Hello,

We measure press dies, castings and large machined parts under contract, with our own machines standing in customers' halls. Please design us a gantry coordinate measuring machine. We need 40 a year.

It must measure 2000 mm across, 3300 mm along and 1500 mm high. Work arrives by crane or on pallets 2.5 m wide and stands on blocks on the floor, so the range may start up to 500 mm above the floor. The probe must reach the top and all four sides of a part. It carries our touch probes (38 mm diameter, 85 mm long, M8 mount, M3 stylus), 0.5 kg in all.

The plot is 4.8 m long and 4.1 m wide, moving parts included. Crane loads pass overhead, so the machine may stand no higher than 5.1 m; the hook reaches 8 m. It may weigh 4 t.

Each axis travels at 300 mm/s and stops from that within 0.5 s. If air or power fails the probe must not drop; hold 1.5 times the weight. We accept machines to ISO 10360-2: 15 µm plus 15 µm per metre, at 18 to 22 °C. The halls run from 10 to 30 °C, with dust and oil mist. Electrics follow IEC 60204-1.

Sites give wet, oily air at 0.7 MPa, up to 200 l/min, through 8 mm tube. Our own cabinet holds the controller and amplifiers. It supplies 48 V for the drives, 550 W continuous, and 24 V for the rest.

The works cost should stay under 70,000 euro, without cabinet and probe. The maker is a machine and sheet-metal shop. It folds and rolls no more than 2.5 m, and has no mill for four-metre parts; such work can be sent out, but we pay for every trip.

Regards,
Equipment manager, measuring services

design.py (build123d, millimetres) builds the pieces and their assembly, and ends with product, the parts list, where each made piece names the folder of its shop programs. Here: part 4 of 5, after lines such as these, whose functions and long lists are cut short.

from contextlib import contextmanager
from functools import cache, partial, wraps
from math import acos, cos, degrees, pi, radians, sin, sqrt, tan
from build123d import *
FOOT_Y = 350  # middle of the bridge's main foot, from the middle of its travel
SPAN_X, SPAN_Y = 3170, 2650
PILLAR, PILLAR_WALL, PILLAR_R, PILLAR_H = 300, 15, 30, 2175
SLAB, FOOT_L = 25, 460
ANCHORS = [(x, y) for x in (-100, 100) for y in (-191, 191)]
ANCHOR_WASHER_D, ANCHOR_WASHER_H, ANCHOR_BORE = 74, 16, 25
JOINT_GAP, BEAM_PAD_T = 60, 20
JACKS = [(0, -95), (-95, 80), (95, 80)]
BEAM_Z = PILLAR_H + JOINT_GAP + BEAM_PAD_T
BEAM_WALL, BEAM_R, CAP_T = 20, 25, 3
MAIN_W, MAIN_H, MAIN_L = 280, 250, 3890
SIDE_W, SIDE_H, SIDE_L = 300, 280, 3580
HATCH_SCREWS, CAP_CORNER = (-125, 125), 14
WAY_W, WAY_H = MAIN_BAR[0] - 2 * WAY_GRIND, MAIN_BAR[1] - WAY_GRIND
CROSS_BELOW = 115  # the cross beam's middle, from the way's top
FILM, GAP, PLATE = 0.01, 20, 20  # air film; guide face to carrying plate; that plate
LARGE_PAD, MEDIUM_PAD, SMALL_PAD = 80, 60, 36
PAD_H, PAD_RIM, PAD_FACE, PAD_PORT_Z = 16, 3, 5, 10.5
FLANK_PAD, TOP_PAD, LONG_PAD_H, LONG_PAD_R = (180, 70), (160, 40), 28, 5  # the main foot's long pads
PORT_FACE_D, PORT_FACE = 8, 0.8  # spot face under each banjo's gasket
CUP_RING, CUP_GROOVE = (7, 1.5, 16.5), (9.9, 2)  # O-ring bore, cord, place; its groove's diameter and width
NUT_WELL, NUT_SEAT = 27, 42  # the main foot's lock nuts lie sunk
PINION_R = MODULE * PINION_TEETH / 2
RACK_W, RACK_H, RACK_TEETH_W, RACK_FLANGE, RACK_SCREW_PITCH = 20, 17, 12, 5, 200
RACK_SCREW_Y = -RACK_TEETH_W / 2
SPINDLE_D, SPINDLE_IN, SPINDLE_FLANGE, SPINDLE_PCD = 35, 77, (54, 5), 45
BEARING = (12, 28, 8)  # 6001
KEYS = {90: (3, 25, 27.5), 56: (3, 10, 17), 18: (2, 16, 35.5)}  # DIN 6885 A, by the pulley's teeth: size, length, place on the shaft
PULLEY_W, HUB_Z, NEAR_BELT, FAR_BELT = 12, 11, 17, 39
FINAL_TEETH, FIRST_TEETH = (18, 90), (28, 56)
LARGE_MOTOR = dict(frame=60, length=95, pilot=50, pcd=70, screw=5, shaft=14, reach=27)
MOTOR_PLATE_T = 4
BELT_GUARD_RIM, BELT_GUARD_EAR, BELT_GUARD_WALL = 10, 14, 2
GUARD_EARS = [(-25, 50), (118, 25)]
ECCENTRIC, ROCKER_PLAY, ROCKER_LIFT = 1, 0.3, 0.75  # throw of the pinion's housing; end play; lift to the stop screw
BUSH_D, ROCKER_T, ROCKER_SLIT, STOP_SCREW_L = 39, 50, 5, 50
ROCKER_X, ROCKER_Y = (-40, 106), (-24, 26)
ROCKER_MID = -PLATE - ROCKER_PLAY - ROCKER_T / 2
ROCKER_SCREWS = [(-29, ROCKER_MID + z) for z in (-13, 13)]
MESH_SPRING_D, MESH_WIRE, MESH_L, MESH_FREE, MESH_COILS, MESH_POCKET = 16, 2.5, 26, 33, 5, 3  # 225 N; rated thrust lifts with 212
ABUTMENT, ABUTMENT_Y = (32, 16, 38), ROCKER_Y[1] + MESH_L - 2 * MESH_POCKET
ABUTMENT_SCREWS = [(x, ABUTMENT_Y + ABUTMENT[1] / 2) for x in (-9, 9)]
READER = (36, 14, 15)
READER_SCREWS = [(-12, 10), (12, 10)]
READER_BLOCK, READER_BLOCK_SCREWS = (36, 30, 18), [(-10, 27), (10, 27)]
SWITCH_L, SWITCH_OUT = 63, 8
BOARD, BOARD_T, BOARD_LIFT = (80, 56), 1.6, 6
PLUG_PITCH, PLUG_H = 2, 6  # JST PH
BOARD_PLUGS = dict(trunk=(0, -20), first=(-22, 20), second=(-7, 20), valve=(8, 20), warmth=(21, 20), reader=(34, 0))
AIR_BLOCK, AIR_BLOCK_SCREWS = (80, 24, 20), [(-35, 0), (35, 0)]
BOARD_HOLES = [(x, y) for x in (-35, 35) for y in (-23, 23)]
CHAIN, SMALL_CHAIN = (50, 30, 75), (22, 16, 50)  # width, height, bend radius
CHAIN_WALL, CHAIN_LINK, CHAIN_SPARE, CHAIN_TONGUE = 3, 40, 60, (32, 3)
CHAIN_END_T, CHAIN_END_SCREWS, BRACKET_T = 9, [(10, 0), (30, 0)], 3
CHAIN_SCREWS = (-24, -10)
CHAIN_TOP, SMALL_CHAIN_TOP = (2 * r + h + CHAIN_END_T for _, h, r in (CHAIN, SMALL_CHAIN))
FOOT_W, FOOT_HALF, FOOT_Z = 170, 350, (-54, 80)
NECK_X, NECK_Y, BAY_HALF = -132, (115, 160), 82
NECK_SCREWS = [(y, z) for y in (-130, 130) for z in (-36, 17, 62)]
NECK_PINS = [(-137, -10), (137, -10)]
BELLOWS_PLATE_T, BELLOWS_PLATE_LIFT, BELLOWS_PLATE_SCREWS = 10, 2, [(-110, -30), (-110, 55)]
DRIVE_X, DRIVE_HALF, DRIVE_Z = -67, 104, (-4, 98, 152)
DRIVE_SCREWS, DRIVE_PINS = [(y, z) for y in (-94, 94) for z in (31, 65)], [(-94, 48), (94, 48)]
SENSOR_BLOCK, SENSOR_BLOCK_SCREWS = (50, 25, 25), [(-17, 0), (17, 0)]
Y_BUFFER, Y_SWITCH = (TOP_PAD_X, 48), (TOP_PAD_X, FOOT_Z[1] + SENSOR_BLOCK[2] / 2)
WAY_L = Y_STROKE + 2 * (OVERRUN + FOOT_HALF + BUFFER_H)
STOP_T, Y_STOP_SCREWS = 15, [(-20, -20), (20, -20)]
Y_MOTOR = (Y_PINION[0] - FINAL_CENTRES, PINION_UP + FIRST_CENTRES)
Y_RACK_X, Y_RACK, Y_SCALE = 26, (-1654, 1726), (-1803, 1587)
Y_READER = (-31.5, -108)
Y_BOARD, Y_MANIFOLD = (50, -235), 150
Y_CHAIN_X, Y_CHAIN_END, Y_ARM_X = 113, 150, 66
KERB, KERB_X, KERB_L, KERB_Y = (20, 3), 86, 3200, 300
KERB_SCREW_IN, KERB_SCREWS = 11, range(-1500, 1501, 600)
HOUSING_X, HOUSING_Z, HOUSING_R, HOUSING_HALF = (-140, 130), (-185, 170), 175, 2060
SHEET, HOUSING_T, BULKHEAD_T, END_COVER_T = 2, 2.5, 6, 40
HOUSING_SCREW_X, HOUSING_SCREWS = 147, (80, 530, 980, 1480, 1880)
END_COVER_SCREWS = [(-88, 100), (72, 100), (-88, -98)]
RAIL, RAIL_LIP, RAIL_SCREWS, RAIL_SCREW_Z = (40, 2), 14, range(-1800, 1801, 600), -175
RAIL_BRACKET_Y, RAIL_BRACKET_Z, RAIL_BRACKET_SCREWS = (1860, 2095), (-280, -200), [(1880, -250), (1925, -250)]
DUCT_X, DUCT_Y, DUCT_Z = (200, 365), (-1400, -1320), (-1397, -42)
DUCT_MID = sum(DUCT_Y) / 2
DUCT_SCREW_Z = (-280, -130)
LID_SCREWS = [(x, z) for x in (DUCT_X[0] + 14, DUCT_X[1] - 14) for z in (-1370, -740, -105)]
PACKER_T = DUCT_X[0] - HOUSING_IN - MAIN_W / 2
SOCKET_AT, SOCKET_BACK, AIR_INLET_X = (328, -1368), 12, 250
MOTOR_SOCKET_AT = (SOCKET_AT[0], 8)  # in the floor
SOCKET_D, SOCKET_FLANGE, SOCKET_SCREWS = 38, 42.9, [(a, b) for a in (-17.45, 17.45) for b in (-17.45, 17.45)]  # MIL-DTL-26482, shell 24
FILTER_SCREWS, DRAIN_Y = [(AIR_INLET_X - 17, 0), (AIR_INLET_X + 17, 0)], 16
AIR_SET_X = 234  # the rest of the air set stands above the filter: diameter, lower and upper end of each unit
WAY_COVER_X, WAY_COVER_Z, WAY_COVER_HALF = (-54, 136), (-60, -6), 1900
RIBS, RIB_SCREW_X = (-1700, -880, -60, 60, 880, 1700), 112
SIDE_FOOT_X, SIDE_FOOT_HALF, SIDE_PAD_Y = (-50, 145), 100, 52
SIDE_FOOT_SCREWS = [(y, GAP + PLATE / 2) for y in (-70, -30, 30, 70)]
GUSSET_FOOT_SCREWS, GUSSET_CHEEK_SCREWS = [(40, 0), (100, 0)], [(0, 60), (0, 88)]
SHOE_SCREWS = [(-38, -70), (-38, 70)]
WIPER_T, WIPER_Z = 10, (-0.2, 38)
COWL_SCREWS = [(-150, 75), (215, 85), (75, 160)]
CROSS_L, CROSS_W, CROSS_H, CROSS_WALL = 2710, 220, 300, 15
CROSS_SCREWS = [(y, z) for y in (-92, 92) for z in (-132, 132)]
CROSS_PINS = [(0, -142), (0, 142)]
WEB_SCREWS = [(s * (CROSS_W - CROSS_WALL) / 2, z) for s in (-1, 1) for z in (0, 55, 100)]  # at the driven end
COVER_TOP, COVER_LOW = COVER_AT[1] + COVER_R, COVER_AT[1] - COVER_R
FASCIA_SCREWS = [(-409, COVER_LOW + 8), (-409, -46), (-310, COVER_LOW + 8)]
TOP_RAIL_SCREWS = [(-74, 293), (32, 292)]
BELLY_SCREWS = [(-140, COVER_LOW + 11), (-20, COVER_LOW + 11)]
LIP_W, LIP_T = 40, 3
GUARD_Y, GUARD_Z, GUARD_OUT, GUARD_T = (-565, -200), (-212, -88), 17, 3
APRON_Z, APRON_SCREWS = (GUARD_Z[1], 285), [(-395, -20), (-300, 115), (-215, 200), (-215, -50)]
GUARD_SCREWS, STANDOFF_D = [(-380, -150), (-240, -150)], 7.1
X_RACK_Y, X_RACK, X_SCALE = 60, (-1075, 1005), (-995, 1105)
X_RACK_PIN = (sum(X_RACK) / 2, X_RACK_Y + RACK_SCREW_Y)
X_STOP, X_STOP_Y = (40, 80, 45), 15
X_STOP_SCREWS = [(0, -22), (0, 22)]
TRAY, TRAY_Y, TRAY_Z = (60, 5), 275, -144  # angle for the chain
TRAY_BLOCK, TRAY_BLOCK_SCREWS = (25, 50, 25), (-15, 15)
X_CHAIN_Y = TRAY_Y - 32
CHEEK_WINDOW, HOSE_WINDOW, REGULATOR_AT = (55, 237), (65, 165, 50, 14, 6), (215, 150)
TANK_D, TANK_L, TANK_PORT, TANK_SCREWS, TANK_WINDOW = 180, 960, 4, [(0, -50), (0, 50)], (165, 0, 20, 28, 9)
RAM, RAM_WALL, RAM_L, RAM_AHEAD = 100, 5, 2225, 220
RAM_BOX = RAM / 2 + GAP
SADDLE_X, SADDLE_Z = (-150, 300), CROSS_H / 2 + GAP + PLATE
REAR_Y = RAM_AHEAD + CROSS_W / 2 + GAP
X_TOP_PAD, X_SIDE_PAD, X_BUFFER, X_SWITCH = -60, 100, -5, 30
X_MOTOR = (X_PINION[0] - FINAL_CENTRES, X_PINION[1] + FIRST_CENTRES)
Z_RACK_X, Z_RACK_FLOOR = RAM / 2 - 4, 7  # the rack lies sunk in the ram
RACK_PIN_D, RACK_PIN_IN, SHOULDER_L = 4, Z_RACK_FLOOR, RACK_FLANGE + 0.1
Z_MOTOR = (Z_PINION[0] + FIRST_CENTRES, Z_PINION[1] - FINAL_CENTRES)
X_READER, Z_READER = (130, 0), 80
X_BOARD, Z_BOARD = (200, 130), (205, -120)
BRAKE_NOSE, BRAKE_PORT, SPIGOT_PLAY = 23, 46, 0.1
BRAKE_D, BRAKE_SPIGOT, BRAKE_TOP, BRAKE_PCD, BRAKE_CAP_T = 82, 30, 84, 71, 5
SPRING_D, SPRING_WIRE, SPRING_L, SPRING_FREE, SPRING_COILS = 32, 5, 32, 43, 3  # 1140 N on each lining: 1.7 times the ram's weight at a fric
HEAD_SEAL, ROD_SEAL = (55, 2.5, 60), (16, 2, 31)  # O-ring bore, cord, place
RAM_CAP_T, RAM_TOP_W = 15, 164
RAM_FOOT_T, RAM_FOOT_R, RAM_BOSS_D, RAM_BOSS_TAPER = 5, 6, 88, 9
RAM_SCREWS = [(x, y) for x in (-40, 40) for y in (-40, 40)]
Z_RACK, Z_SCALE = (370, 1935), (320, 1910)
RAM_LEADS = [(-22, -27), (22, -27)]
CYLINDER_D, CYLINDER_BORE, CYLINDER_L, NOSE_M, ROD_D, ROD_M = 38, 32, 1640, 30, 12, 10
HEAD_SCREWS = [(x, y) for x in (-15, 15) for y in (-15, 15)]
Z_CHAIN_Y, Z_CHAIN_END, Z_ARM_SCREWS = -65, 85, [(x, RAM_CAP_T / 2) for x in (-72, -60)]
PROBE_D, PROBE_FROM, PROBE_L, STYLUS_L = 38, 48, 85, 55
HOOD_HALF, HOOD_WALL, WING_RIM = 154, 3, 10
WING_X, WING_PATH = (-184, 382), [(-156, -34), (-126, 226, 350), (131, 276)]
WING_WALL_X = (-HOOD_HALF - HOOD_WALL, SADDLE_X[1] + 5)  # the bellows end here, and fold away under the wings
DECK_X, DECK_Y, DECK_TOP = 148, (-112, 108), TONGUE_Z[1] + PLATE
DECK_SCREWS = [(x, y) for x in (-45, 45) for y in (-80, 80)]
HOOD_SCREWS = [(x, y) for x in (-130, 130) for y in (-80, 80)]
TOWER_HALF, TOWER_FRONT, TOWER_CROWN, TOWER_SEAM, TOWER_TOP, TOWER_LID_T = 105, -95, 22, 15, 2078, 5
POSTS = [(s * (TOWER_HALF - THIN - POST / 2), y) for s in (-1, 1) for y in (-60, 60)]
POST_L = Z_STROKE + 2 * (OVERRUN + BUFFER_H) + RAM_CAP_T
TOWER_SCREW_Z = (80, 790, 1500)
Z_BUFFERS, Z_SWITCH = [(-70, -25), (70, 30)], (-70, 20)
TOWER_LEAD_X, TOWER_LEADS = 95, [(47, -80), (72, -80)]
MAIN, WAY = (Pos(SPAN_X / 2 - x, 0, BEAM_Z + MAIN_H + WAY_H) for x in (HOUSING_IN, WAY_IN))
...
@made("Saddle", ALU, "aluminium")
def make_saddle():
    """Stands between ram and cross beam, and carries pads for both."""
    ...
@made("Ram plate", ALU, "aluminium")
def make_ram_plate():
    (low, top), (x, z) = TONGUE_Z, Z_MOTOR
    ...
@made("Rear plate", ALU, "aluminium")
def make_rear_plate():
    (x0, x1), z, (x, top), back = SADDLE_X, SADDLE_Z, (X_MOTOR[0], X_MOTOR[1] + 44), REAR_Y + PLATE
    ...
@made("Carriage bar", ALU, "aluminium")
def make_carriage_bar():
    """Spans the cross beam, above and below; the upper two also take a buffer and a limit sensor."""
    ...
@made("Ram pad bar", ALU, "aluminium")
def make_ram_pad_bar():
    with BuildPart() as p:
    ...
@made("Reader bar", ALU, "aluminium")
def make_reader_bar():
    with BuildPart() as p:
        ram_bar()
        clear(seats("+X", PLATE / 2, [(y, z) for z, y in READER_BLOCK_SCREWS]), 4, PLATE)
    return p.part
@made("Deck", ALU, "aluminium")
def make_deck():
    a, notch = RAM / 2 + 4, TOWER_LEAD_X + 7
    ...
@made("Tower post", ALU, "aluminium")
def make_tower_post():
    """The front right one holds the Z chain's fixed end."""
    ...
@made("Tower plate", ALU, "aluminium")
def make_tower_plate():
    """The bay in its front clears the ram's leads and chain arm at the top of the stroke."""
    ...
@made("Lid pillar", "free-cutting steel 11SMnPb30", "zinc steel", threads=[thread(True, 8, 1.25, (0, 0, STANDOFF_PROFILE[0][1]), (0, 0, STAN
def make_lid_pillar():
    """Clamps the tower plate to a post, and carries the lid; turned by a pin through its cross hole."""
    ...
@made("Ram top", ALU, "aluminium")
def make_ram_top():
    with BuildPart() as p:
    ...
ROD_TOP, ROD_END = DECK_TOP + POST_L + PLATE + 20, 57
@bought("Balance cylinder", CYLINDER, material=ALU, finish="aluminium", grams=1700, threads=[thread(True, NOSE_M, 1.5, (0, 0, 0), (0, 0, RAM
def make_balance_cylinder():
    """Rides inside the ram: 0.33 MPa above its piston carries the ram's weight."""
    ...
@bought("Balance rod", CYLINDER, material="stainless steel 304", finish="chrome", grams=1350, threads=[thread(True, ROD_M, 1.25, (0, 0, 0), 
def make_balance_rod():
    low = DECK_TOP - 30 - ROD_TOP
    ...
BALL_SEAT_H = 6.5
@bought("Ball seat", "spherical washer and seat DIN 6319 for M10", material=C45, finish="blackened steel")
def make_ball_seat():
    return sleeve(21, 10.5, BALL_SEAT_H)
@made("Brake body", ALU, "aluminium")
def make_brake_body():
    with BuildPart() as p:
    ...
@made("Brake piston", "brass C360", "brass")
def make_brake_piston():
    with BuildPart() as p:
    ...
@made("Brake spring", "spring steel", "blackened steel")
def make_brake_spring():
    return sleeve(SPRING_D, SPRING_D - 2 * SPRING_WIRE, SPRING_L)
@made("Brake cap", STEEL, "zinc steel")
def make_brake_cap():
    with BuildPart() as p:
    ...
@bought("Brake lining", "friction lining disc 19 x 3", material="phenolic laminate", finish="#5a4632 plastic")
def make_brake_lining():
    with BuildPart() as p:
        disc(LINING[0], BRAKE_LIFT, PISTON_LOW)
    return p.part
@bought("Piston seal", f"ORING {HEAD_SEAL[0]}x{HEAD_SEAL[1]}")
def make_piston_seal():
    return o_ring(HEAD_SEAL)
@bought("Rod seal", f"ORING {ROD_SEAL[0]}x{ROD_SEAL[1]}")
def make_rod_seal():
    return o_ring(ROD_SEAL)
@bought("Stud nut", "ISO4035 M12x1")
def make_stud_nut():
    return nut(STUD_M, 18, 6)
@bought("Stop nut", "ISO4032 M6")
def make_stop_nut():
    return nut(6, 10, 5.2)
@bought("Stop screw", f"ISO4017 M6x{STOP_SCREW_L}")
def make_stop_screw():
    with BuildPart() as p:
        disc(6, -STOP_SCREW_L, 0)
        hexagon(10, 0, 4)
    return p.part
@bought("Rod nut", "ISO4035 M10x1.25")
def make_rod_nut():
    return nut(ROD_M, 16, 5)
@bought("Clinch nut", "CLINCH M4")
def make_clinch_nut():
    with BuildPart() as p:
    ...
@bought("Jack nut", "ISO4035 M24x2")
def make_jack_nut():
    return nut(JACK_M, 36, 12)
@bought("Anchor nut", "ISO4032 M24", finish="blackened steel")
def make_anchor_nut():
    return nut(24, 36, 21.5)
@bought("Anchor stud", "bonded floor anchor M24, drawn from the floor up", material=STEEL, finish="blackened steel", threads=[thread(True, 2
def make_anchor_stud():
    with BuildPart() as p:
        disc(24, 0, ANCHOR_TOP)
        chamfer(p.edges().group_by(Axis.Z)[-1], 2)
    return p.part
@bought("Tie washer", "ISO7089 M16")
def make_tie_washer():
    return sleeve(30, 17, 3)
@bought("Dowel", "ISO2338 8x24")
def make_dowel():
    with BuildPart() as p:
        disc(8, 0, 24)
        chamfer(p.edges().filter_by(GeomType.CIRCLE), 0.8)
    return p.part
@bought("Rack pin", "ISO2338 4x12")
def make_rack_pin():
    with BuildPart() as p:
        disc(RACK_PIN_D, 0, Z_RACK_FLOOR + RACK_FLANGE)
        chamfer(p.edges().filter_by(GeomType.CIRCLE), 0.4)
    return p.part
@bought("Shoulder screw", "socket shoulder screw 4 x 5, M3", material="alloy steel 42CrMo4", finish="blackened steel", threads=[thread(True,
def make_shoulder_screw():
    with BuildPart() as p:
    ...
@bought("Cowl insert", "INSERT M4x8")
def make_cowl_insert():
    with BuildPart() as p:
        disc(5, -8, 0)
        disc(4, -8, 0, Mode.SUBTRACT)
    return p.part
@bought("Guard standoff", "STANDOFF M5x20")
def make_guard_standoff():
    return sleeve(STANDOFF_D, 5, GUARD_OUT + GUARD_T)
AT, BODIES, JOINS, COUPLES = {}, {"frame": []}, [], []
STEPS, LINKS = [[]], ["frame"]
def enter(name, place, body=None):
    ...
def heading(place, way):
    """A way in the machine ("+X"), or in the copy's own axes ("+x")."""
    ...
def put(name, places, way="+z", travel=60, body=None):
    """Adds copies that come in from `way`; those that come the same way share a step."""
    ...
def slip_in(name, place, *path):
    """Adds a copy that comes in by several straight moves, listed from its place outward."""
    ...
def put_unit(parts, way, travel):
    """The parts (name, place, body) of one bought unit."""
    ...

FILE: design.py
def fasten(kind, m, length, places, body=None, sunk=0):
    """Every screw that rides on the bridge goes in with medium thread lock, which is not listed as a join"""
    name = f"{kind} screw M{m}x{length}"
    PIECES[name] = {"bought": f"{dict(Cap='ISO4762', Button='ISO7380', Set='ISO4026')[kind]} M{m}x{length}", "finish": "blackened steel"}
    return put(name, places, travel=length + sunk + 2, body=body)


def join(how, first, *others):
    JOINS.extend([other, first, how] for other in others)


def dowel(places, into):
    join("press", into, *put("Dowel", lifted(places, -13), travel=40))


@contextmanager
def group(name, way, travel, place=Location(), onward=None):
    """What is built aside, and then put in as one; onward: a second move on its way out."""
    STEPS.append([])
    yield
    steps, out = STEPS.pop(), heading(place, way)
    move = {"path": [[travel * c for c in out], list(onward)]} if onward else {"from": list(out), "travel": travel}
    STEPS[-1] += [{"group": name, "steps": steps}, {"put": ["@" + name], **move}]


@contextmanager
def link(name):
    LINKS.append(name)
    yield
    LINKS.pop()


def on(datum, places):
    return [datum * p for p in places]


def erect_pillars():
    for k, at in enumerate(Pos(x, y) for x in both(SPAN_X) for y in both(SPAN_Y)):
        with group(f"pillar {k + 1}", "+Z", 100):
            foot = put("Foot plate", at)
            join("weld", put("Pillar", at * Pos(0, 0, SLAB)), foot, put("Pillar cap", at * Pos(0, 0, PILLAR_H)))  # MAG welds; the bevels of the flush seams are left out
        put("Anchor washer", spread(at, ANCHORS, SLAB))
        put("Anchor stud", spread(at, ANCHORS), travel=80)
        put("Anchor nut", spread(at, ANCHORS, SLAB + ANCHOR_WASHER_H))
        for name in ("Jack nut", "Levelling jack", "Jack seat"):
            put(name, spread(at, JACKS, PILLAR_H))


def lay_beam(name, side, w, h, length):
    at = Pos(side * SPAN_X / 2, 0, BEAM_Z)
    with group(f"{name.lower()} beam", "+Z", 100):
        beam = put(f"{name} beam", at)
        for pad, y in zip(("Fixed beam pad", "Sliding beam pad"), both(SPAN_Y)):
            join("weld", beam, put(pad, at * Pos(0, y, -BEAM_PAD_T), "-Z"))
        way = put(f"{name} way", WAY if side > 0 else SIDE)
        join("weld", beam, way)  # stitch welds; the weldment is sent out to be stress-relieved and plane-milled before it is ground
        if side < 0:
            stations = spread(SIDE, [(0, y) for y in RIBS])
            join("weld", way, *put("Way rib", stations, "+X"), *put("Way lug", stations, "-X"))
    ties = spread(at, beam_ties(side), BEAM_WALL)
    put("Tie washer", ties, travel=h)
    fasten("Cap", 16, 130, lifted(ties, 3))
    hatches = on(at, hatch_seats(w, side))
    put("Hatch", hatches)
    fasten("Button", 5, 12, [p * Pos(s, 0, SHEET) for p in hatches for s in HATCH_SCREWS])
    for end in (at * Rot(0, 0, 180), at):
        put(f"{name} beam cap", end * Pos(0, length / 2), "+y")
        fasten("Button", 5, 12, on(end, seats("+Y", length / 2 + CAP_T, cap_screws(w, h))))
    if side < 0:
        join("press", beam, *put("Beam plug", lifted(ties, h - BEAM_WALL)))


def dress_ways():
    put("Y rack", WAY * facing((Y_RACK_X, 0, 0), "+Z", "+Y"))
    fasten("Cap", 4, 12, on(WAY, seats("+Z", RACK_FLANGE, [(Y_RACK_X - RACK_SCREW_Y, y) for y in rack_screws(Y_RACK)])))
    join("glue", "Main way-1", put("Y scale", WAY * facing((Y_READER[0], 0, 0), "+Z", "+Y")), put("Temperature sensor", WAY * Y_SENSOR_AT))
    kerb = WAY * Pos(KERB_X, KERB_Y, -WAY_H) * Rot(0, 0, 180)
    put("Chain kerb", kerb)
    fasten("Button", 5, 12, spread(kerb, [(KERB_SCREW_IN, y) for y in KERB_SCREWS], KERB[1]))
    put("Front way cover", SIDE)
    put("Rear way cover", SIDE)
    put("Way cover end", spread(SIDE, [(0, y) for y in both(2 * WAY_PLUG_Y)]), "-Z")
    fasten("Button", 5, 12, on(SIDE, seats("+Z", WAY_COVER_Z[1], WAY_COVER_SCREWS)))
    fasten("Button", 5, 12, on(SIDE, seats("-X", WAY_COVER_X[0], LUG_SCREWS)))
    slip_in("Way cover floor", SIDE, (0, 0, -10), (250, 0, 0))
    fasten("Button", 5, 12, on(SIDE, seats("-Z", WAY_COVER_Z[0], WAY_COVER_SCREWS)))


# The last pad or brake on each hose, and the side that the hose comes from
HOSE_ENDS = [
    (SHOE * SHOE_PADS[0], "+Y"),
    *[(FOOT * pad, "+Z") for pad in Y_TOP_PADS + Y_SIDE_PADS],
    *zip(on(CARRIAGE, [*X_REAR_PADS[1::2], *Z_SIDE_PADS[2::4], BRAKES[1]]), ("-Z", "-Z", "-Y", "-Y", "+Z")),
]


def fit_ports(places, d, z):
    tees, elbows = [], []
    for place in places:
        port = place * seats("+X", d / 2 - PORT_FACE, [(0, z)])[0]
        ways = [way for end, way in HOSE_ENDS if end.position == place.position]
        if ways:
            elbows.append(Plane(port.position, x_dir=unit(ways[0]), z_dir=port.z_axis.direction).location)
        else:
            tees.append(port)
    put("Hose tee", tees, travel=8)
    put("Hose elbow", elbows, travel=8)


def fit_pads(size, length, places, nut_seat=GAP + PLATE, onward=None):
    put("Ball stud", places, travel=35)
    put("Stud nut", lifted(places, nut_seat), travel=12)
    for place in places:
        with group(f"pad {len(AT.get('Ball cup', [])) + 1}", "-z", 20 if onward else 10, place, onward):
            join("glue", put(f"{size} pad", place), put(f"{size} graphite", place, "-z", 10), put("Ball cup", place, travel=25))
            put("Cup ring", place * Pos(0, 0, CUP_RING[2]), travel=15)
            fit_ports([place], length, PAD_PORT_Z)


def fit_pulley(name, teeth, shaft_at, level, body):
    """Its set screw bears on the key, or on the flat of the motor's shaft."""
    bore, hub, _, m, length, z = PULLEYS[teeth]
    seat, place = bore / 2 - 0.5, shaft_at * Pos(0, 0, level)
    if teeth in KEYS:
        size, key_l, _ = KEYS[teeth]
        seat, sizes = key_floor(teeth) + size, f"{size}x{size}x{key_l}"
        PIECES[f"Key {sizes}"] = {"bought": f"parallel key DIN 6885 A {sizes}", "material": C45, "finish": "steel"}
        put(f"Key {sizes}", shaft_at, "+x", 6, body)
    copy = put(name, place, travel=40, body=body)
    fasten("Set", m, length, on(place, seats("+X", seat + length, [(0, z)])), body, (hub / 2 or tip_radius(teeth)) - seat - length)
    return copy


def fit_spindle(body, housing, shaft, place, turn=Location()):
    with group(f"{body} spindle", "+z", 110, place):
        housing = put(housing, place)
        inner = []
        for z, way in ((-SPINDLE_IN, "-z"), (SPINDLE_FLANGE[1] - BEARING[2], "+z")):
            seat = place * Pos(0, 0, z)
            rings = put_unit([("Bearing outer ring", seat, None), ("Bearing inner ring", seat, body)], way, 20)
            join("press", housing, rings[0])
            inner.append(rings[1])
        copy = put(shaft, place * turn, "-z", 130, body)
        join("press", copy, *inner)
    put("Shaft spacer", place * Pos(0, 0, SPINDLE_FLANGE[1]), travel=45, body=body)
    SHAFTS.append((body, LINKS[-1], place))
    return housing, copy


def fit_motor(body, place):
    with group(body, "+z", 100, place):
        case, rotor = put_unit([("Large motor", place, None), ("Large motor rotor", place, body)], "-z", 40)
        put("Large motor plate", place)
        fasten("Cap", LARGE_MOTOR["screw"], 12, spread(place, ring(LARGE_MOTOR["pcd"], 4, 45), MOTOR_PLATE_T))
        copy = fit_pulley("Motor pulley", FIRST_TEETH[0], place, NEAR_BELT, body)
    fasten("Cap", 4, 12, spread(place, motor_slots(LARGE_MOTOR), MOTOR_PLATE_T))
    SHAFTS.append((body, LINKS[-1], place))
    MOTORS[body[0]] = [case, rotor]
    return copy


def fit_belt(name, place, fast, slow):
    """fast, slow: (joint, pulley)"""
    copy = enter(name, place)
    STEPS[-1].append({"put": [copy], "in_place": "threaded"})  # endless: laid over the pulleys while the eccentric or the motor is set back
    COUPLES.append({"follows": fast[0], "drive": slow[0], "between": [fast[1], slow[1]], "belt": copy})


SHAFTS, ROCKERS, MOTORS = [], [], {}


def fit_drive(axis, place, hand=1):
    """Sprung pinion, two belt stages, motor and guard of one axis."""
    first, (swing, pinion, lay, motor) = place * LAY_AT, [f"{axis} {name}" for name in ("rocker", "pinion", "lay", "motor")]
    with group(swing, "+y", 80, place), link(swing):
        rocker = put("Rocker", place)
        join("press", rocker, put("Rocker bush", first * Pos(0, 0, ROCKER_MID - ROCKER_T / 2)))
    fit_spindle(lay, "Spindle housing", "Lay shaft", first)
    fasten("Cap", 4, 12, spread(first, SPINDLE_SCREWS, SPINDLE_FLANGE[1]))
    with link(swing):
        housing, shaft = fit_spindle(pinion, "Eccentric housing", "Pinion shaft", place, PINION_AT)
        join("clamp", housing, rocker)
        fasten("Cap", 6, 45, on(place, seats("+Y", ROCKER_Y[1], ROCKER_SCREWS)))
    COUPLES.append({"follows": pinion, "drive": axis, "ratio": hand * degrees(1 / PINION_R), "between": [shaft, f"{axis} rack-1"]})
    seat = place * MESH_SPRING_AT
    spring = put("Mesh spring", seat, travel=30)
    put("Spring abutment", place, "+y", 30)
    fasten("Cap", 5, 30, spread(place, ABUTMENT_SCREWS))
    put("Stop nut", seat * Pos(0, 0, MESH_L - MESH_POCKET + ABUTMENT[1]), travel=10)
    ROCKERS.append((swing, LINKS[-1], place, rocker, spring, put("Stop screw", seat * Pos(0, 0, ROCKER_LIFT + STOP_SCREW_L), travel=STOP_SCREW_L + 2)))
    fast = fit_motor(motor, place * MOTOR_AT)
    slow = fit_pulley("Lay pulley", FIRST_TEETH[1], first, NEAR_BELT, lay)
    small = fit_pulley("Small pulley", FINAL_TEETH[0], first, FAR_BELT, lay)
    wheel = fit_pulley("Large pulley", FINAL_TEETH[1], place * PINION_AT, FAR_BELT, pinion)
    fit_belt("First belt", first * Pos(0, 0, NEAR_BELT), (motor, fast), (lay, slow))
    fit_belt("Final belt", place * Pos(0, 0, FAR_BELT), (lay, small), (pinion, wheel))
    put("Belt guard", place, travel=40)
    fasten("Cap", 4, 20, spread(place, GUARD_EARS, BELT_GUARD_EAR))


def fit_reader(place):
    mount = place * Pos(0, 0, GAP) * Rot(0, 180, 0)
    with group(f"reader {len(AT.get('Scale reader', [])) + 1}", "+z", 20, mount):
        put("Reader block", mount)
        put("Scale reader", place, "-y")
        fasten("Button", 3, 20, on(place, seats("-Y", -READER[1] / 2, READER_SCREWS)))
    fasten("Cap", 4, 30, on(mount, seats("-Z", -PLATE, READER_BLOCK_SCREWS)))


def fit_ends(buffers, switches):
    put("Buffer", buffers, travel=15)
    put("Limit sensor", switches, travel=SWITCH_L)
    put("Stud nut", switches, travel=20)


def fit_board(place):
    put("Board spacer", spread(place, BOARD_HOLES), travel=10)
    put("Axis board", place * Pos(0, 0, BOARD_LIFT), travel=20)
    fasten("Cap", 3, 12, spread(place, BOARD_HOLES, BOARD_LIFT + BOARD_T))


def fit_air(name, place):
    put(name, place, travel=20)
    fasten("Cap", 4, 30, spread(place, AIR_BLOCK_SCREWS, AIR_BLOCK[2]))


def ends(datum, axis, levels, spot):
    return [datum * seats(sign + axis, level, [spot])[0] for sign, level in zip("-+", levels)]


DECK = CARRIAGE * Pos(0, 0, DECK_TOP)
TOWER_PLATE = DECK * Pos(0, 0, POST_L)
LEFT_CHEEK, RIGHT_CHEEK = (BRIDGE * Pos(x) for x in both(CROSS_L))
Y_ENDS = both(2 * FOOT_HALF)
Y_SWITCHES = ends(FOOT, "Y", Y_ENDS, Y_SWITCH)
X_SWITCHES = ends(CARRIAGE, "X", SADDLE_X, (RAM_AHEAD + X_SWITCH, BAR_Z[1]))
Z_SWITCHES = on(DECK, seats("+Z", 0, [Z_SWITCH])) + on(TOWER_PLATE, seats("-Z", 0, [Z_SWITCH]))
Y_SENSOR_AT = facing((Y_RACK_X, Y_RACK[0] - 130, 0), "+Z", "+Y")
X_SENSOR_AT = facing((CROSS_L / 2 - 25, -CROSS_W / 2 + 25, CROSS_H / 2), "+Z", "+Y")
CARRIAGE_SENSOR_AT = facing((120, REAR_Y + PLATE, 172), "+Y", "+X")
Z_SENSOR_AT = facing((RAM_WALL - RAM / 2, -15, RAM_L - 60), "+X", "+Z")


def build_carriage():
    dowel(on(CARRIAGE, seats("-Y", RAM_BOX, RAM_BARS) + seats("+Y", TONGUE, CARRIAGE_BARS)), put("Saddle", CARRIAGE))
    fit_pads("Small", SMALL_PAD, on(CARRIAGE, Z_REAR_PADS))
    fit_reader(CARRIAGE * X_READER_AT)
    for x, z in RAM_BARS:
        dowel(on(CARRIAGE, seats("-Y", -RAM_BOX, [(x, z)])), put("Ram pad bar", CARRIAGE * Pos(x, 0, z), "-Y"))
    put("Reader bar", CARRIAGE * Pos(RAM_BAR_X[0], 0, Z_READER), "-Y")
    fasten("Cap", 8, 35, on(CARRIAGE, seats("+Y", TONGUE, RAM_BAR_SCREWS)))
    fit_pads("Medium", MEDIUM_PAD, on(CARRIAGE, X_FRONT_PADS))
    fit_pads("Small", SMALL_PAD, on(CARRIAGE, Z_SIDE_PADS))
    fit_reader(CARRIAGE * Z_READER_AT)
    for x, z in CARRIAGE_BARS:
        dowel(on(CARRIAGE, seats("+Y", REAR_Y, [(x, z)])), put("Carriage bar", CARRIAGE * Pos(x, RAM_AHEAD, z) * Rot(0, 180 * (x < 0), 0), "+Y"))
    fasten("Cap", 8, 35, on(CARRIAGE, seats("-Y", RAM_BOX, BAR_SCREWS)))
    fit_pads("Medium", MEDIUM_PAD, on(CARRIAGE, X_LOWER_PADS))
    fit_pads("Large", LARGE_PAD, on(CARRIAGE, X_UPPER_PADS))
    fit_board(CARRIAGE * Z_BOARD_AT)
    fit_air("Air manifold", CARRIAGE * MANIFOLD)
    fit_air("Brake valve", CARRIAGE * VALVE)
    put("Rear plate", CARRIAGE, "+Y")
    fasten("Cap", 8, 35, on(CARRIAGE, seats("+Y", REAR_Y + PLATE, BAR_SCREWS)))
    fit_pads("Medium", MEDIUM_PAD, on(CARRIAGE, X_REAR_PADS))
    with group("ram plate", "-Y", 60):
        put("Ram plate", CARRIAGE)
        fit_pads("Small", SMALL_PAD, on(CARRIAGE, Z_FRONT_PADS))
    fasten("Cap", 8, 35, on(CARRIAGE, seats("-Y", -TONGUE, RAM_BAR_SCREWS)))
    fit_ends(ends(CARRIAGE, "X", SADDLE_X, (RAM_AHEAD + X_BUFFER, BAR_Z[1])), X_SWITCHES)
    fit_board(CARRIAGE * X_BOARD_AT)
    join("glue", "Rear plate-1", put("Temperature sensor", CARRIAGE * CARRIAGE_SENSOR_AT))
    for body, place in BRAKE_BODIES:
        put("Brake body", place, travel=25)
        with group(body, "+z", 85, place), link(body):
            piston = put("Brake piston", place)
            join("glue", piston, put("Brake lining", place, "-z"))
            put("Piston seal", place * Pos(0, 0, HEAD_SEAL[2]), travel=20)
            put("Rod seal", place * Pos(0, 0, ROD_SEAL[2]), "-z", 35)
        put("Brake spring", place * Pos(0, 0, BRAKE_TOP - SPRING_L), travel=40)
        put("Brake cap", place * Pos(0, 0, BRAKE_TOP), travel=20)
        fasten("Cap", 4, 60, spread(place, BRAKE_SCREWS, BRAKE_TOP + BRAKE_CAP_T))
        fit_ports([place], BRAKE_D, BRAKE_PORT)


BRAKE_BODIES = list(zip(("front brake", "rear brake"), on(CARRIAGE, BRAKES)))


def build_main_foot():
    foot = put("Main foot", FOOT)
    dowel(on(FOOT, seats("-X", NECK_X, NECK_PINS) + seats("-X", DRIVE_X + PLATE, DRIVE_PINS)), foot)
    fit_pads("Top", TOP_PAD[0], on(FOOT, Y_TOP_PADS), NUT_SEAT)
    fit_pads("Flank", FLANK_PAD[0], on(FOOT, Y_SIDE_PADS), NUT_SEAT, (0, 0, -100))
    fit_reader(FOOT * Y_READER_AT)
    for place in on(FOOT, SENSOR_BLOCKS):
        put("Sensor block", place)
        fasten("Cap", 5, 40, spread(place, SENSOR_BLOCK_SCREWS, SENSOR_BLOCK[2]))
    fit_ends(ends(FOOT, "Y", Y_ENDS, Y_BUFFER), Y_SWITCHES)
    put("Drive plate", FOOT, "-X", 100)
    fasten("Cap", 6, 30, on(FOOT, seats("-X", DRIVE_X, DRIVE_SCREWS)))
    fit_drive("Y", FOOT * Y_DRIVE)
    for side, way in ((-1, "-Y"), (1, "+Y")):
        put("Bellows plate", FOOT * Pos(0, side * (NECK_OUT - BELLOWS_PLATE_T / 2)), way, 20)
        fasten("Button", 4, 16, on(FOOT, seats(way, side * NECK_OUT, BELLOWS_PLATE_SCREWS)))
    fit_board(FOOT * Y_BOARD_AT)
    for place in on(FOOT, FOOT_MANIFOLDS):
        fit_air("Air manifold", place)


def build_bridge():
    beam = put("Cross beam", BRIDGE)
    put("X rack", BRIDGE * Pos(0, X_RACK_Y, CROSS_H / 2))
    join("press", beam, *put("Rack pin", on(BRIDGE, seats("+Z", CROSS_H / 2 - RACK_PIN_IN, [X_RACK_PIN])), travel=30))
    put("Shoulder screw", on(BRIDGE, seats("+Z", CROSS_H / 2, [(x, X_RACK_PIN[1]) for x in rack_screws(X_RACK, pinned=True)])), travel=30)
    join("glue", beam, put("X scale", BRIDGE * facing((0, -CROSS_W / 2, X_READER[1]), "-Y", "+X")))
    with group("carriage", "+X", CROSS_L / 2 + 150), link("carriage"):
        build_carriage()
    with link("carriage"):
        fit_drive("X", CARRIAGE * X_DRIVE)
    join("glue", beam, put("Temperature sensor", BRIDGE * X_SENSOR_AT))
    stops = spread(BRIDGE, [(x, X_STOP_Y) for x in X_STOPS], CROSS_H / 2)
    put("X stop", stops)
    fasten("Cap", 8, 55, [s for stop in stops for s in spread(stop, X_STOP_SCREWS, X_STOP[2])])
    with group("left end", "-X", TANK_L + 20):
        plate = put("Left cheek", LEFT_CHEEK)
        for name, (y, z, *_) in (("Hose grommet", HOSE_WINDOW), ("Reservoir grommet", TANK_WINDOW)):
            join("snap", plate, put(name, LEFT_CHEEK * Pos(-PLATE, y, z), "+X", 30))
        put("Air reservoir", LEFT_CHEEK * seats("+X", 0)[0])
        fasten("Cap", 8, 25, on(LEFT_CHEEK, seats("-X", 9 - PLATE, TANK_SCREWS)), sunk=9)
        fit_air("Balance regulator", LEFT_CHEEK * REGULATOR)
        shoe = put("Side foot", SHOE, "-X")
        for y, way in zip(both(2 * SIDE_FOOT_HALF + WIPER_T), ("-Y", "+Y")):
            join("glue", shoe, put("Way wiper", SHOE * Pos(0, y), way))
        put("Gusset", SHOE)
        fasten("Cap", 8, 25, on(SHOE, seats("-Z", GAP + 9, GUSSET_FOOT_SCREWS)), sunk=9)
        fasten("Cap", 8, 35, on(SHOE, seats("+X", SIDE_FOOT_X[1] + PLATE, SIDE_FOOT_SCREWS + GUSSET_CHEEK_SCREWS)))
        fit_pads("Large", LARGE_PAD, on(SHOE, SHOE_PADS))
    join("snap", put("Right cheek", RIGHT_CHEEK, "+X"), put("Window grommet", RIGHT_CHEEK * Pos(0, *CHEEK_WINDOW), "+X", 30))
    for cheek_at, way in ((LEFT_CHEEK, "-X"), (RIGHT_CHEEK, "+X")):
        out = unit(way).X
        dowel(on(cheek_at, seats(way, 0, CROSS_PINS)), beam)
        fasten("Cap", 12, 30, on(cheek_at, seats(way, out * (PLATE - 13), CROSS_SCREWS)), sunk=13)
        put("Tray block", cheek_at * Pos(-out * TRAY_BLOCK[0] / 2, X_CHAIN_Y, TRAY_BLOCK_Z) * Rot(0, 0, 90 - 90 * out), "+Y")
        fasten("Cap", 5, 25, on(cheek_at, seats(way, out * (PLATE - 6), TRAY_SCREWS)), sunk=6)
    fasten("Cap", 8, 25, on(RIGHT_CHEEK, seats("+X", PLATE - 9, WEB_SCREWS)), sunk=9)
    put("Neck apron", RIGHT_CHEEK * Pos(PLATE), "+X")
    fasten("Button", 4, 8, on(RIGHT_CHEEK, seats("+X", PLATE + SHEET, APRON_SCREWS)))
    with group("main foot", "+X", 100):
        build_main_foot()
    fasten("Cap", 12, 30, on(RIGHT_CHEEK, seats("-X", 13, seen_from(BRIDGE, FOOT, NECK_SCREWS))), sunk=13)
    put("Chain tray", BRIDGE * Pos(0, TRAY_Y, TRAY_Z - TRAY[1]) * Rot(0, 0, 180), "+Y", 150)
    fasten("Button", 5, 12, on(BRIDGE, seats("+Z", TRAY_Z, TRAY_ENDS)))
    fit_chain("X", CARRIAGE * X_CHAIN_AT, X_CHAIN[0], "carriage", tray=TRAY[1])
    with link("carriage"):
        put("X chain arm", CARRIAGE, "+Y")
        fasten("Cap", 4, 10, on(CARRIAGE, seats("+Y", REAR_Y + PLATE + BRACKET_T, X_BRACKET_SCREWS)))
        fasten("Button", 4, 10, spread(CARRIAGE * X_CHAIN_AT, CHAIN_END_SCREWS, CHAIN_TOP + BRACKET_T))


def fit_chain(axis, place, fixed, mover, way="+z", tray=0):
    """Its fixed end is screwed down, or from below through a tray."""
    anchors = [(fixed + x, 0) for x in CHAIN_SCREWS]
    put_unit([(f"{axis} cable chain", place, None), (f"{axis} chain end", place, mover)], way, 70)
    if tray:
        fasten("Button", 4, 8, on(place, seats("-Z", -tray, anchors)))
    else:
        fasten("Button", 4, 10, spread(place, anchors, CHAIN_TONGUE[1]))


def build_tower():
    with group("tower frame", "+Z", 50):
        put("Deck", DECK)
        put("Tower post", [DECK * Pos(x, y) * Rot(0, 0, 180 * (x < 0)) for x, y in POSTS])
        fasten("Cap", 8, 35, on(DECK, seats("-Z", -PLATE, POSTS)))
        fit_ends(spread(DECK, Z_BUFFERS), Z_SWITCHES[:1])
    fasten("Cap", 8, 35, spread(DECK, DECK_SCREWS))
    with group("ram", "+Z", RAM_L + POST_L), link("ram"):
        ram, top = put("Ram", RAM_END), RAM_END * Pos(0, 0, RAM_L)
        put("Z rack", RAM_END * facing((Z_RACK_X, 0, 0), "+X", "+Z"))
        join("press", ram, *put("Rack pin", on(RAM_END, seats("+X", Z_RACK_X - Z_RACK_FLOOR, [(-RACK_SCREW_Y, sum(Z_RACK) / 2)])), travel=30))
        put("Shoulder screw", on(RAM_END, seats("+X", Z_RACK_X, [(-RACK_SCREW_Y, z) for z in rack_screws(Z_RACK)])), travel=30)
        join("glue", ram, put("Z scale", RAM_END * facing((-RAM / 2, 0, 0), "-X", "+Z")), put("Temperature sensor", RAM_END * Z_SENSOR_AT, "+Z", 80))
        with group("counterbalance", "+Z", CYLINDER_L + 10):
            put("Ram top", top)
            put_unit([("Balance cylinder", top, None), ("Balance rod", CARRIAGE * Pos(0, 0, ROD_TOP), "carriage")], "-Z", 1000)
        fasten("Cap", 5, 20, spread(top, RAM_SCREWS, RAM_CAP_T - 6), sunk=6)
        put("Cable gland", spread(top, RAM_LEADS, RAM_CAP_T), travel=12)
        put("Z chain arm", top, "-Y")
        fasten("Button", 4, 10, on(top, seats("-Y", RAM_TOP_FRONT - BRACKET_T, Z_ARM_SCREWS)))
    fit_chain("Z", RAM_END * Z_CHAIN_AT, Z_CHAIN[0], "ram", "-Y")
    fasten("Button", 4, 10, spread(RAM_END * Z_CHAIN_AT, CHAIN_END_SCREWS, SMALL_CHAIN_TOP + BRACKET_T), "ram")
    put("Rod nut", TOWER_PLATE * Pos(0, 0, -BALL_SEAT_H - 5))
    put("Ball seat", TOWER_PLATE * Pos(0, 0, -BALL_SEAT_H))
    put("Tower plate", TOWER_PLATE)
    put("Cable gland", spread(TOWER_PLATE, TOWER_LEADS, PLATE), travel=12)
    put("Lid pillar", spread(TOWER_PLATE, POSTS, PLATE))
    put("Ball seat", TOWER_PLATE * Pos(0, 0, PLATE))
    put("Rod nut", TOWER_PLATE * Pos(0, 0, PLATE + BALL_SEAT_H))
    put("Rod nut", TOWER_PLATE * Pos(0, 0, PLATE + BALL_SEAT_H + 5))
    fit_ends(on(TOWER_PLATE, seats("-Z", 0, Z_BUFFERS)), Z_SWITCHES[1:])
    fit_drive("Z", CARRIAGE * Z_DRIVE, hand=-1)


def cover_bridge():
    with group("beam guard", "-Z", 200):
        guard = put("Beam guard", RIGHT_CHEEK * Pos(PLATE + GUARD_OUT))
        join("press", guard, *put("Guard standoff", on(RIGHT_CHEEK, seats("-X", PLATE + GUARD_OUT + GUARD_T, GUARD_SCREWS)), "+X", 25))  # clinched
        join("glue", guard, put("Guard wiper", RIGHT_CHEEK * Pos(PLATE + GUARD_OUT + GUARD_T), "+X"))
    fasten("Cap", 5, 30, on(RIGHT_CHEEK, seats("-X", 0, GUARD_SCREWS)))
    put("Top rail", BRIDGE)
    # The end frames hold by self-adhesive hook-and-loop tape, and pull off for service
    join("glue", put("Left bellows", LEFT_CHEEK, "-Y", 400), "Left cheek-1", "Wing wall-1")
    join("glue", put("Right bellows", BRIDGE * Pos(CARRIAGE_X + WING_WALL_X[1]), "-Y", 400), "Right cheek-1", "Wing wall-2")
    belly, fascia = put("Belly rail", BRIDGE, "-Z"), put("Fascia", BRIDGE, "-Y", 200)
    for screws in (TOP_RAIL_SCREWS, BELLY_SCREWS, FASCIA_SCREWS):
        fasten("Cap", 5, 25, on(LEFT_CHEEK, seats("-X", 6 - PLATE, screws)) + on(RIGHT_CHEEK, seats("+X", PLATE - 6, screws)), sunk=12)
    with group("shoe", "+Z", 150):
        put("Shoe cover", SHOE)
        put("Shoe end", spread(SHOE, [(0, y) for y in SHOE_ENDS]), "-Z")
        fasten("Button", 4, 8, spread(SHOE, SHOE_END_ROW, SHOE_TOP))
    fasten("Button", 4, 8, spread(SHOE, SHOE_SCREWS, SHOE_TOP))
    with group("cowl", "+Z", 150):
        join("press", put("Cowl", SHOE), *put("Cowl insert", on(SHOE, seats("+X", SIDE_FOOT_X[1], COWL_SCREWS)), travel=10))  # melted in
    fasten("Cap", 4, 30, on(SHOE, seats("+X", SIDE_FOOT_X[1] + PLATE, COWL_SCREWS)))
    for rail, side, z in ((fascia, -1, COVER_LOW), (belly, 1, COVER_LOW + SHEET)):
        join("glue", rail, put("Slot lip", BRIDGE * Pos(0, -RAM_AHEAD + side * (RAM / 2 + 3 + LIP_W / 2), z), "-Z"))
    put("Back cover", spread(BRIDGE, [(x, 0) for x in both(CROSS_L / 2)]), "+Y", 400)
    fasten("Button", 4, 8, on(BRIDGE, seats("+Z", COVER_TOP, COVER_SCREW_ROW) + seats("-Z", COVER_LOW, COVER_SCREW_ROW)))

def cover_carriage():
    with group("hood", "+Z", TOWER_TOP + 100):
        hood = put("Hood", CARRIAGE)
        for name, way, wall, tip in zip(("Left", "Right"), ("-X", "+X"), WING_WALL_X, WING_X):  # TIG welds, dressed flush
            out = unit(way).X
            side = put("Hood side", CARRIAGE * Pos(out * (HOOD_HALF - HOOD_WALL / 2)), way)
            skin = put(f"{name} wing", CARRIAGE, way)
            join("weld", side, hood, skin)
            for plate, x in (("Wing wall", wall), ("Wing end", tip)):
                join("weld", skin, put(plate, CARRIAGE * Pos(x - out * HOOD_WALL / 2), way))
    fasten("Button", 4, 10, spread(DECK, HOOD_SCREWS, HOOD_WALL))
    put("Tower front", DECK, travel=TOWER_TOP)
    put("Tower back", DECK, travel=TOWER_TOP)
    fasten("Button", 4, 8, [DECK * seats("+X" if x > 0 else "-X", TOWER_HALF * (1 if x > 0 else -1), [(y, z)])[0] for x, y in POSTS for z in TOWER_SCREW_Z])
    lid = put("Tower lid", CARRIAGE * Pos(0, 0, TOWER_TOP))
    fasten("Button", 5, 12, spread(CARRIAGE, POSTS, TOWER_TOP + TOWER_LID_T))
    join("snap", lid, put("Tower plug", CARRIAGE * Pos(0, 0, TOWER_TOP + TOWER_LID_T)))


def close_main_beam():
    put("Y stop", spread(WAY, [(0, y) for y in both(WAY_L + STOP_T)]), travel=120)
    fasten("Cap", 8, 30, [s for way, y in zip(("-Y", "+Y"), both(WAY_L + 2 * STOP_T)) for s in on(WAY, seats(way, y, Y_STOP_SCREWS))])
    fit_chain("Y", FOOT * Y_CHAIN_AT, Y_CHAIN[0], "bridge")
    with link("bridge"):
        put("Y chain arm", FOOT)
        fasten("Button", 4, 10, spread(FOOT, Y_BRACKET_SCREWS, FOOT_Z[1] + BRACKET_T) + spread(FOOT * Y_CHAIN_AT, CHAIN_END_SCREWS, CHAIN_TOP + BRACKET_T))
    put("Rail bracket", MAIN, "-X")
    fasten("Button", 5, 12, on(MAIN, seats("-X", BEAM_FACE_X - SHEET, RAIL_BRACKET_SCREWS)))
    put("Front bellows", MAIN * Pos(0, BULKHEAD_T - HOUSING_HALF), travel=400, body="bridge")
    put("Rear bellows", MAIN * Pos(0, FOOT_Y + NECK_OUT), travel=400, body="bridge")
    for k, (name, end, way) in enumerate((("Front", -1, "-Y"), ("Rear", 1, "+Y"))):
        with group(f"{name.lower()} housing", way, 120, onward=(0, 0, 400)):
            shell = put(f"{name} housing", MAIN)
            wall = put("Bulkhead", MAIN * Pos(0, end * (HOUSING_HALF - BULKHEAD_T / 2)), way)
            join("weld", wall, shell, put("Housing skirt", MAIN * Pos(0, end * (HOUSING_HALF - SKIRT_L / 2)), "-Z"))
            if end < 0:
                join("clamp", shell, put("Grommet strip", MAIN * Pos(HOUSING_X[1], DUCT_MID), "-Z", 40))
        join("glue", f"{name} bellows-1", wall, f"Bellows plate-{k + 1}")  # the end frames hold by self-adhesive hook-and-loop tape, and pull off for service
        fasten("Button", 5, 12, spread(MAIN, [(HOUSING_SCREW_X, end * y) for y in HOUSING_SCREWS], HOUSING_T - WAY_H))
        put(f"{name} end cover", MAIN * Pos(0, end * HOUSING_HALF), way)
        fasten("Cap", 5, 40, on(MAIN, seats(way, end * (HOUSING_HALF + END_COVER_T - 6), END_COVER_SCREWS)))


DUCT_FLOOR = MAIN * Pos(0, DUCT_MID, DUCT_Z[0])
EARTH_AT = facing((DUCT_X[0] + SHEET + PACKER_T, DUCT_MID, DUCT_SCREW_Z[0]), "+X", "-Z")


def hang_duct():
    put("Duct packer", MAIN * Pos(DUCT_X[0] - PACKER_T, DUCT_MID), "+X")
    with group("duct", "+X", 120):
        duct = put("Duct", MAIN)
        join("press", duct, *put("Clinch nut", on(MAIN, seats("-Y", DUCT_Y[1] - SHEET, LID_SCREWS)), travel=5))  # clinched
        join("weld", duct, put("Duct floor", DUCT_FLOOR, "-Z"), put("Duct cap", MAIN))
        for name, place in (("Signal socket", MAIN * SIGNAL_SOCKET), ("Power socket", DUCT_FLOOR * MOTOR_SOCKET)):
            put(name, place)
            slip_in("Socket nut plate", place * seats("-Z", -SHEET)[0], [20 * c for c in heading(place, "-z")], (-20, 0, 0), (0, 100, 0))
            fasten("Button", 3, 8, spread(place, SOCKET_SCREWS, 3))
        slip_in("Air filter", DUCT_FLOOR * Pos(AIR_INLET_X), (0, 0, 10), (0, 100, 0))
        fasten("Button", 4, 8, on(DUCT_FLOOR, seats("-Z", -SHEET, FILTER_SCREWS)))
        for name, z in AIR_SET_Z.items():
            slip_in(name, MAIN * Pos(AIR_SET_X, DUCT_MID, z), (30, 0, 0), (0, 100, 0))
        fasten("Button", 4, 8, on(MAIN, seats("-X", DUCT_X[0], AIR_SET_ROW)))
    slip_in("Duct packer", MAIN * Pos(DUCT_X[0] + SHEET, DUCT_MID), (40, 0, 0), (0, 100, 0))
    put("Earth lug", MAIN * EARTH_AT, travel=10)
    fasten("Cap", 8, 50, spread(MAIN * EARTH_AT, [(0, 0)], LUG_T) + spread(MAIN * EARTH_AT, [(DUCT_SCREW_Z[0] - DUCT_SCREW_Z[1], 0)]))
    put("Duct lid", MAIN * Pos(0, DUCT_Y[1]), "+Y")
    fasten("Button", 4, 8, on(MAIN, seats("+Y", DUCT_Y[1] + SHEET, LID_SCREWS)))


def fit_head():
    with group("head", "-Z", 50):
        put("Ram foot", RAM_END)
        put_unit([("Head mount", PIVOT, None), ("Head swivel", PIVOT, "swivel"), ("Head knuckle", PROBE, "knuckle")], "-Z", 40)
        fasten("Cap", 3, 20, spread(RAM_END, HEAD_SCREWS))
    fasten("Button", 5, 16, on(RAM_END, seats("-Z", -RAM_FOOT_T, RAM_SCREWS)))
    put("Probe", PROBE * Pos(0, 0, -PROBE_FROM), "-z", 20, "knuckle")
    put("Stylus", PROBE * Pos(0, 0, -PROBE_FROM - PROBE_L), "-z", 20, "knuckle")


erect_pillars()
lay_beam("Main", 1, MAIN_W, MAIN_H, MAIN_L)
lay_beam("Secondary", -1, SIDE_W, SIDE_H, SIDE_L)
dress_ways()
put("Bellows rail", MAIN * Pos(BEAM_FACE_X, 0, RAIL_BRACKET_Z[1]) * Rot(0, 0, 180), "-X")
fasten("Button", 5, 12, on(MAIN, seats("-X", BEAM_FACE_X - 2, [(y, RAIL_SCREW_Z) for y in RAIL_SCREWS])))
with group("bridge", "+Z", 500), link("bridge"):
    build_bridge()
with link("carriage"):
    build_tower()
with link("bridge"):
    cover_bridge()
with link("carriage"):
    cover_carriage()
close_main_beam()
hang_duct()
with link("ram"):
    fit_head()


# ---------------------------------------------------------------- cables and hoses

# They are tied every 150, and to the combs at both ends of each chain; ties and the boards' mating plugs are left out
CABLES = []
POWER, SIGNAL, HEAD_CABLE = (10, "#d8641c plastic"), (7, "black rubber"), (5, "black rubber")
LEAD, EARTH = (3, "grey plastic"), (3.6, "green plastic")
MAIN_HOSE, HOSE, PAD_HOSE = ((d, "#2f7fd0 plastic") for d in (8, 6, 4))  # polyurethane, bores 5.7, 4 and 2.5
BEND = 3.3  # radius of every fixed bend, in diameters; in the chains it is 8 or more
LANES, OUTER, INNER = (-16.5, -5.5, 5.5, 16.5), -5, 6  # across a chain, and its two rows
UPPER_RUN = 2 * CHAIN[2] + CHAIN[1] / 2
OVER_SADDLE, UNDER_TRUNK = SADDLE_Z + 16, SADDLE_Z + 6
OVER_TOWER = DECK_TOP + POST_L + PLATE + 48


def via(body, datum, *corners, radius=None):
    return [(body, (datum * Pos(*c)).position, radius) for c in corners]


def cable(kind, *stretches):
    """A cable through the corners of its stretches, each corner rounded."""
    d, finish = kind
    bodies, spots, radii = zip(*[corner for stretch in stretches for corner in stretch])
    ways = [(b - a).normalized() for a, b in zip(spots, spots[1:])]
    through = [(bodies[0], spots[0], ways[0])]
    for k in range(1, len(ways)):
        if ways[k - 1].get_angle(ways[k]) < 5:
            through.append((bodies[k], spots[k], ways[k - 1] if max(map(abs, ways[k - 1])) > max(map(abs, ways[k])) else ways[k]))
        else:
            start, middle, end = rounding(*spots[k - 1 : k + 2], radii[k] or BEND * d)
            if (start - through[-1][1]).length > 1:
                through.append((bodies[k], start, ways[k - 1]))
            if radii[k]:
                through.append((bodies[k], middle, (end - start).normalized()))
            through.append((bodies[k], end, ways[k]))
    through.append((bodies[-1], spots[-1], ways[-1]))
    CABLES.append({"d": d, "finish": finish, "through": [[body, [round(c, 2) for c in at], [round(c, 4) for c in way]] for body, at, way in through]})


on_frame, on_way, on_foot, on_bridge = partial(via, "frame", MAIN), partial(via, "frame", WAY), partial(via, "bridge", FOOT), partial(via, "bridge", BRIDGE)
on_left_cheek, on_carriage, on_ram = partial(via, "bridge", LEFT_CHEEK), partial(via, "carriage", CARRIAGE), partial(via, "ram", RAM_END)
BOARDS = {"Y": ("bridge", FOOT * Y_BOARD_AT), "X": ("carriage", CARRIAGE * X_BOARD_AT), "Z": ("carriage", CARRIAGE * Z_BOARD_AT)}


def to_plug(axis, name, straight=22, pin=0, height=PLUG_H):
    (x, y), top = BOARD_PLUGS[name], BOARD_LIFT + BOARD_T + height
    return via(*BOARDS[axis], (x + pin, y, top + straight), (x + pin, y, top))


def from_port(body, place, k, straight):
    x, y, _ = OUTLETS[k]
    return via(body, place, (x, y, OUTLET_Z), (x, y, OUTLET_Z + straight))


front_port, rear_port = (partial(from_port, "bridge", place) for place in on(FOOT, FOOT_MANIFOLDS))
carriage_port = partial(from_port, "carriage", CARRIAGE * MANIFOLD)
WINDOW_Z, DOWN_CHEEK = CHEEK_WINDOW[1] - CROSS_BELOW, CROSS_L / 2 - 50


def from_power_socket(x, y=0):
    return via("frame", DUCT_FLOOR, *[(SOCKET_AT[0] + x, MOTOR_SOCKET_AT[1] + y, z) for z in (SOCKET_BACK - SHEET, 200)])


def from_signal_socket(lane, up=0):
    x, y, z = SOCKET_AT[0] + 0.75 * lane, DUCT_MID - 4 - up, SOCKET_AT[1] + up
    return on_frame((x, DUCT_Y[0] + SOCKET_BACK, z), (x, y, z), (x, y, z + 200))


def up_duct(lane, row):
    """Up the duct, and over the beam into the housing."""
    x, y, z = SOCKET_AT[0] + row, DUCT_MID + lane, CHAIN[1] / 2 - WAY_H + row
    return on_frame((x, y, -400), (x, y, z)) + on_way((Y_CHAIN_X + lane, y, z))


def through_chain(base, mover, place, ends, lane, row, size=CHAIN):
    (fixed, bend), r, mid = ends, size[2] - row, size[2] + size[1] / 2
    turn = via(base, place, *[(bend + r, -lane, z) for z in (mid - r, mid + r)], radius=r)
    return via(base, place, (fixed - 60, -lane, mid - r)) + turn + via(mover, place, (0, -lane, mid + r))


def to_foot(lane, row):
    """From the duct's top along the beam and through the Y chain."""
    return up_duct(lane, row) + through_chain("frame", "bridge", FOOT * Y_CHAIN_AT, Y_CHAIN, lane, row)


def off_y_chain(lane, row, straight=15):
    return on_foot((Y_CHAIN_X + lane, Y_CHAIN_END - straight, UPPER_RUN - WAY_H - row))


def at_window(x, lane, row):
    """On the line over the foot and through the right cheek's window."""
    return on_foot((x, CHEEK_WINDOW[0] - lane, WINDOW_Z - row))


def into_bridge(lane, row):
    return on_bridge((DOWN_CHEEK - lane, CHEEK_WINDOW[0] - lane, CHEEK_WINDOW[1] - row))


def to_carriage(lane, row):
    """Down the right cheek, along the tray and through the X chain."""
    x, y, z = DOWN_CHEEK - lane, X_CHAIN_Y - row, TRAY_Z + 26 + lane
    return into_bridge(lane, row) + on_bridge((x, y, CHEEK_WINDOW[1] - row), (x, y, z), (x - 150, y, z)) + x_chain(lane, row)


def x_chain(lane, row):
    return through_chain("bridge", "carriage", CARRIAGE * X_CHAIN_AT, X_CHAIN, lane, row)


def off_x_chain(lane, row, x, top=OVER_SADDLE):
    y = RAM_AHEAD + X_CHAIN_Y + lane
    return on_carriage((x, y, TRAY_Z + UPPER_RUN - row), (x, y, top))


def behind_tray(lane, row, z):
    """From the main foot to the left cheek, tied to the back of the tray."""
    x, y = DOWN_CHEEK - lane, X_CHAIN_Y - row
    return into_bridge(lane, row) + on_bridge((x, y, CHEEK_WINDOW[1] - row), (x, y, 150), (x - 10 - row, TRAY_Y + 4, 0), (x - 10 - row, TRAY_Y + 4, z))


def to_ram(y, k):
    """Up the tower, over its plate, down through a gland and the Z chain, and into the ram's gland."""
    lane, top, high = (-3.5, 3.5)[k], RAM_L + Z_CHAIN_END + 27 - 7 * k, OVER_TOWER - 7 * k
    rolled = through_chain("carriage", "ram", RAM_END * Z_CHAIN_AT, Z_CHAIN, lane, 0, SMALL_CHAIN)
    out = rolled[-1][1] - RAM_END.position
    fixed = on_carriage((TOWER_LEAD_X, y, high), (*TOWER_LEADS[k], high), (*TOWER_LEADS[k], DECK_TOP + POST_L - 20))
    return fixed + rolled + on_ram((out.X, out.Y, top), (*RAM_LEADS[k], top))


def wire_trunk():
    first, second, third, fourth = LANES
    power = lambda lane: from_power_socket(1.3 * (lane - third)) + to_foot(lane, OUTER) + off_y_chain(lane, OUTER)
    signal = lambda lane: from_signal_socket(lane) + to_foot(lane, INNER) + off_y_chain(lane, INNER)
    onward = lambda lane, row, *exit: at_window(Y_CHAIN_X + lane, lane, row) + to_carriage(lane, row) + off_x_chain(lane, row, *exit)
    length, r = LARGE_MOTOR["length"], LARGE_MOTOR["frame"] / 2 - 1
    cable(POWER, power(fourth), on_foot((Y_CHAIN_X + fourth, *Y_MOTOR), (DRIVE_X + length, *Y_MOTOR)))
    y = REAR_Y + PLATE + 10 - length
    cable(POWER, power(second), onward(second, OUTER, 176, X_MOTOR[1]), on_carriage((176, y, X_MOTOR[1]), (X_MOTOR[0] + r, y, X_MOTOR[1])))
    y = length - 10 - TONGUE
    cable(POWER, power(third), onward(third, OUTER, 218), on_carriage((218, 35, OVER_SADDLE), (218, y, 130), (218, y, Z_MOTOR[1]), (Z_MOTOR[0] + r, y, Z_MOTOR[1])))
    cable(EARTH, from_power_socket(-8, 11), on_frame((285, DUCT_MID + 19, -900), (285, DUCT_MID + 19, -345)), via("frame", MAIN * EARTH_AT, *[(LUG_L + s, 0, 2.5) for s in (20, 0)]))
    cable(SIGNAL, signal(fourth), on_foot((Y_CHAIN_X + fourth, -80, UPPER_RUN - WAY_H - INNER), (Y_CHAIN_X + fourth, Y_BOARD[1], 120)), to_plug("Y", "trunk", 26))
    cable(SIGNAL, signal(second), onward(second, INNER, X_BOARD[0], X_BOARD[1] + BOARD_PLUGS["trunk"][1]), to_plug("X", "trunk"))
    cable(SIGNAL, signal(third), onward(third, INNER, 254), on_carriage((254, 30, OVER_SADDLE), (254, 30, -40)), to_plug("Z", "trunk", 26))
    head = on_ram((*RAM_LEADS[1], 300), (0, 0, 100), (0, 0, 20 - RAM_CAP_T))
    cable(HEAD_CABLE, signal(first), onward(first, INNER, 188), on_carriage((188, 100, OVER_SADDLE), (TOWER_LEAD_X, -10, OVER_SADDLE)), to_ram(-10, 1), head)
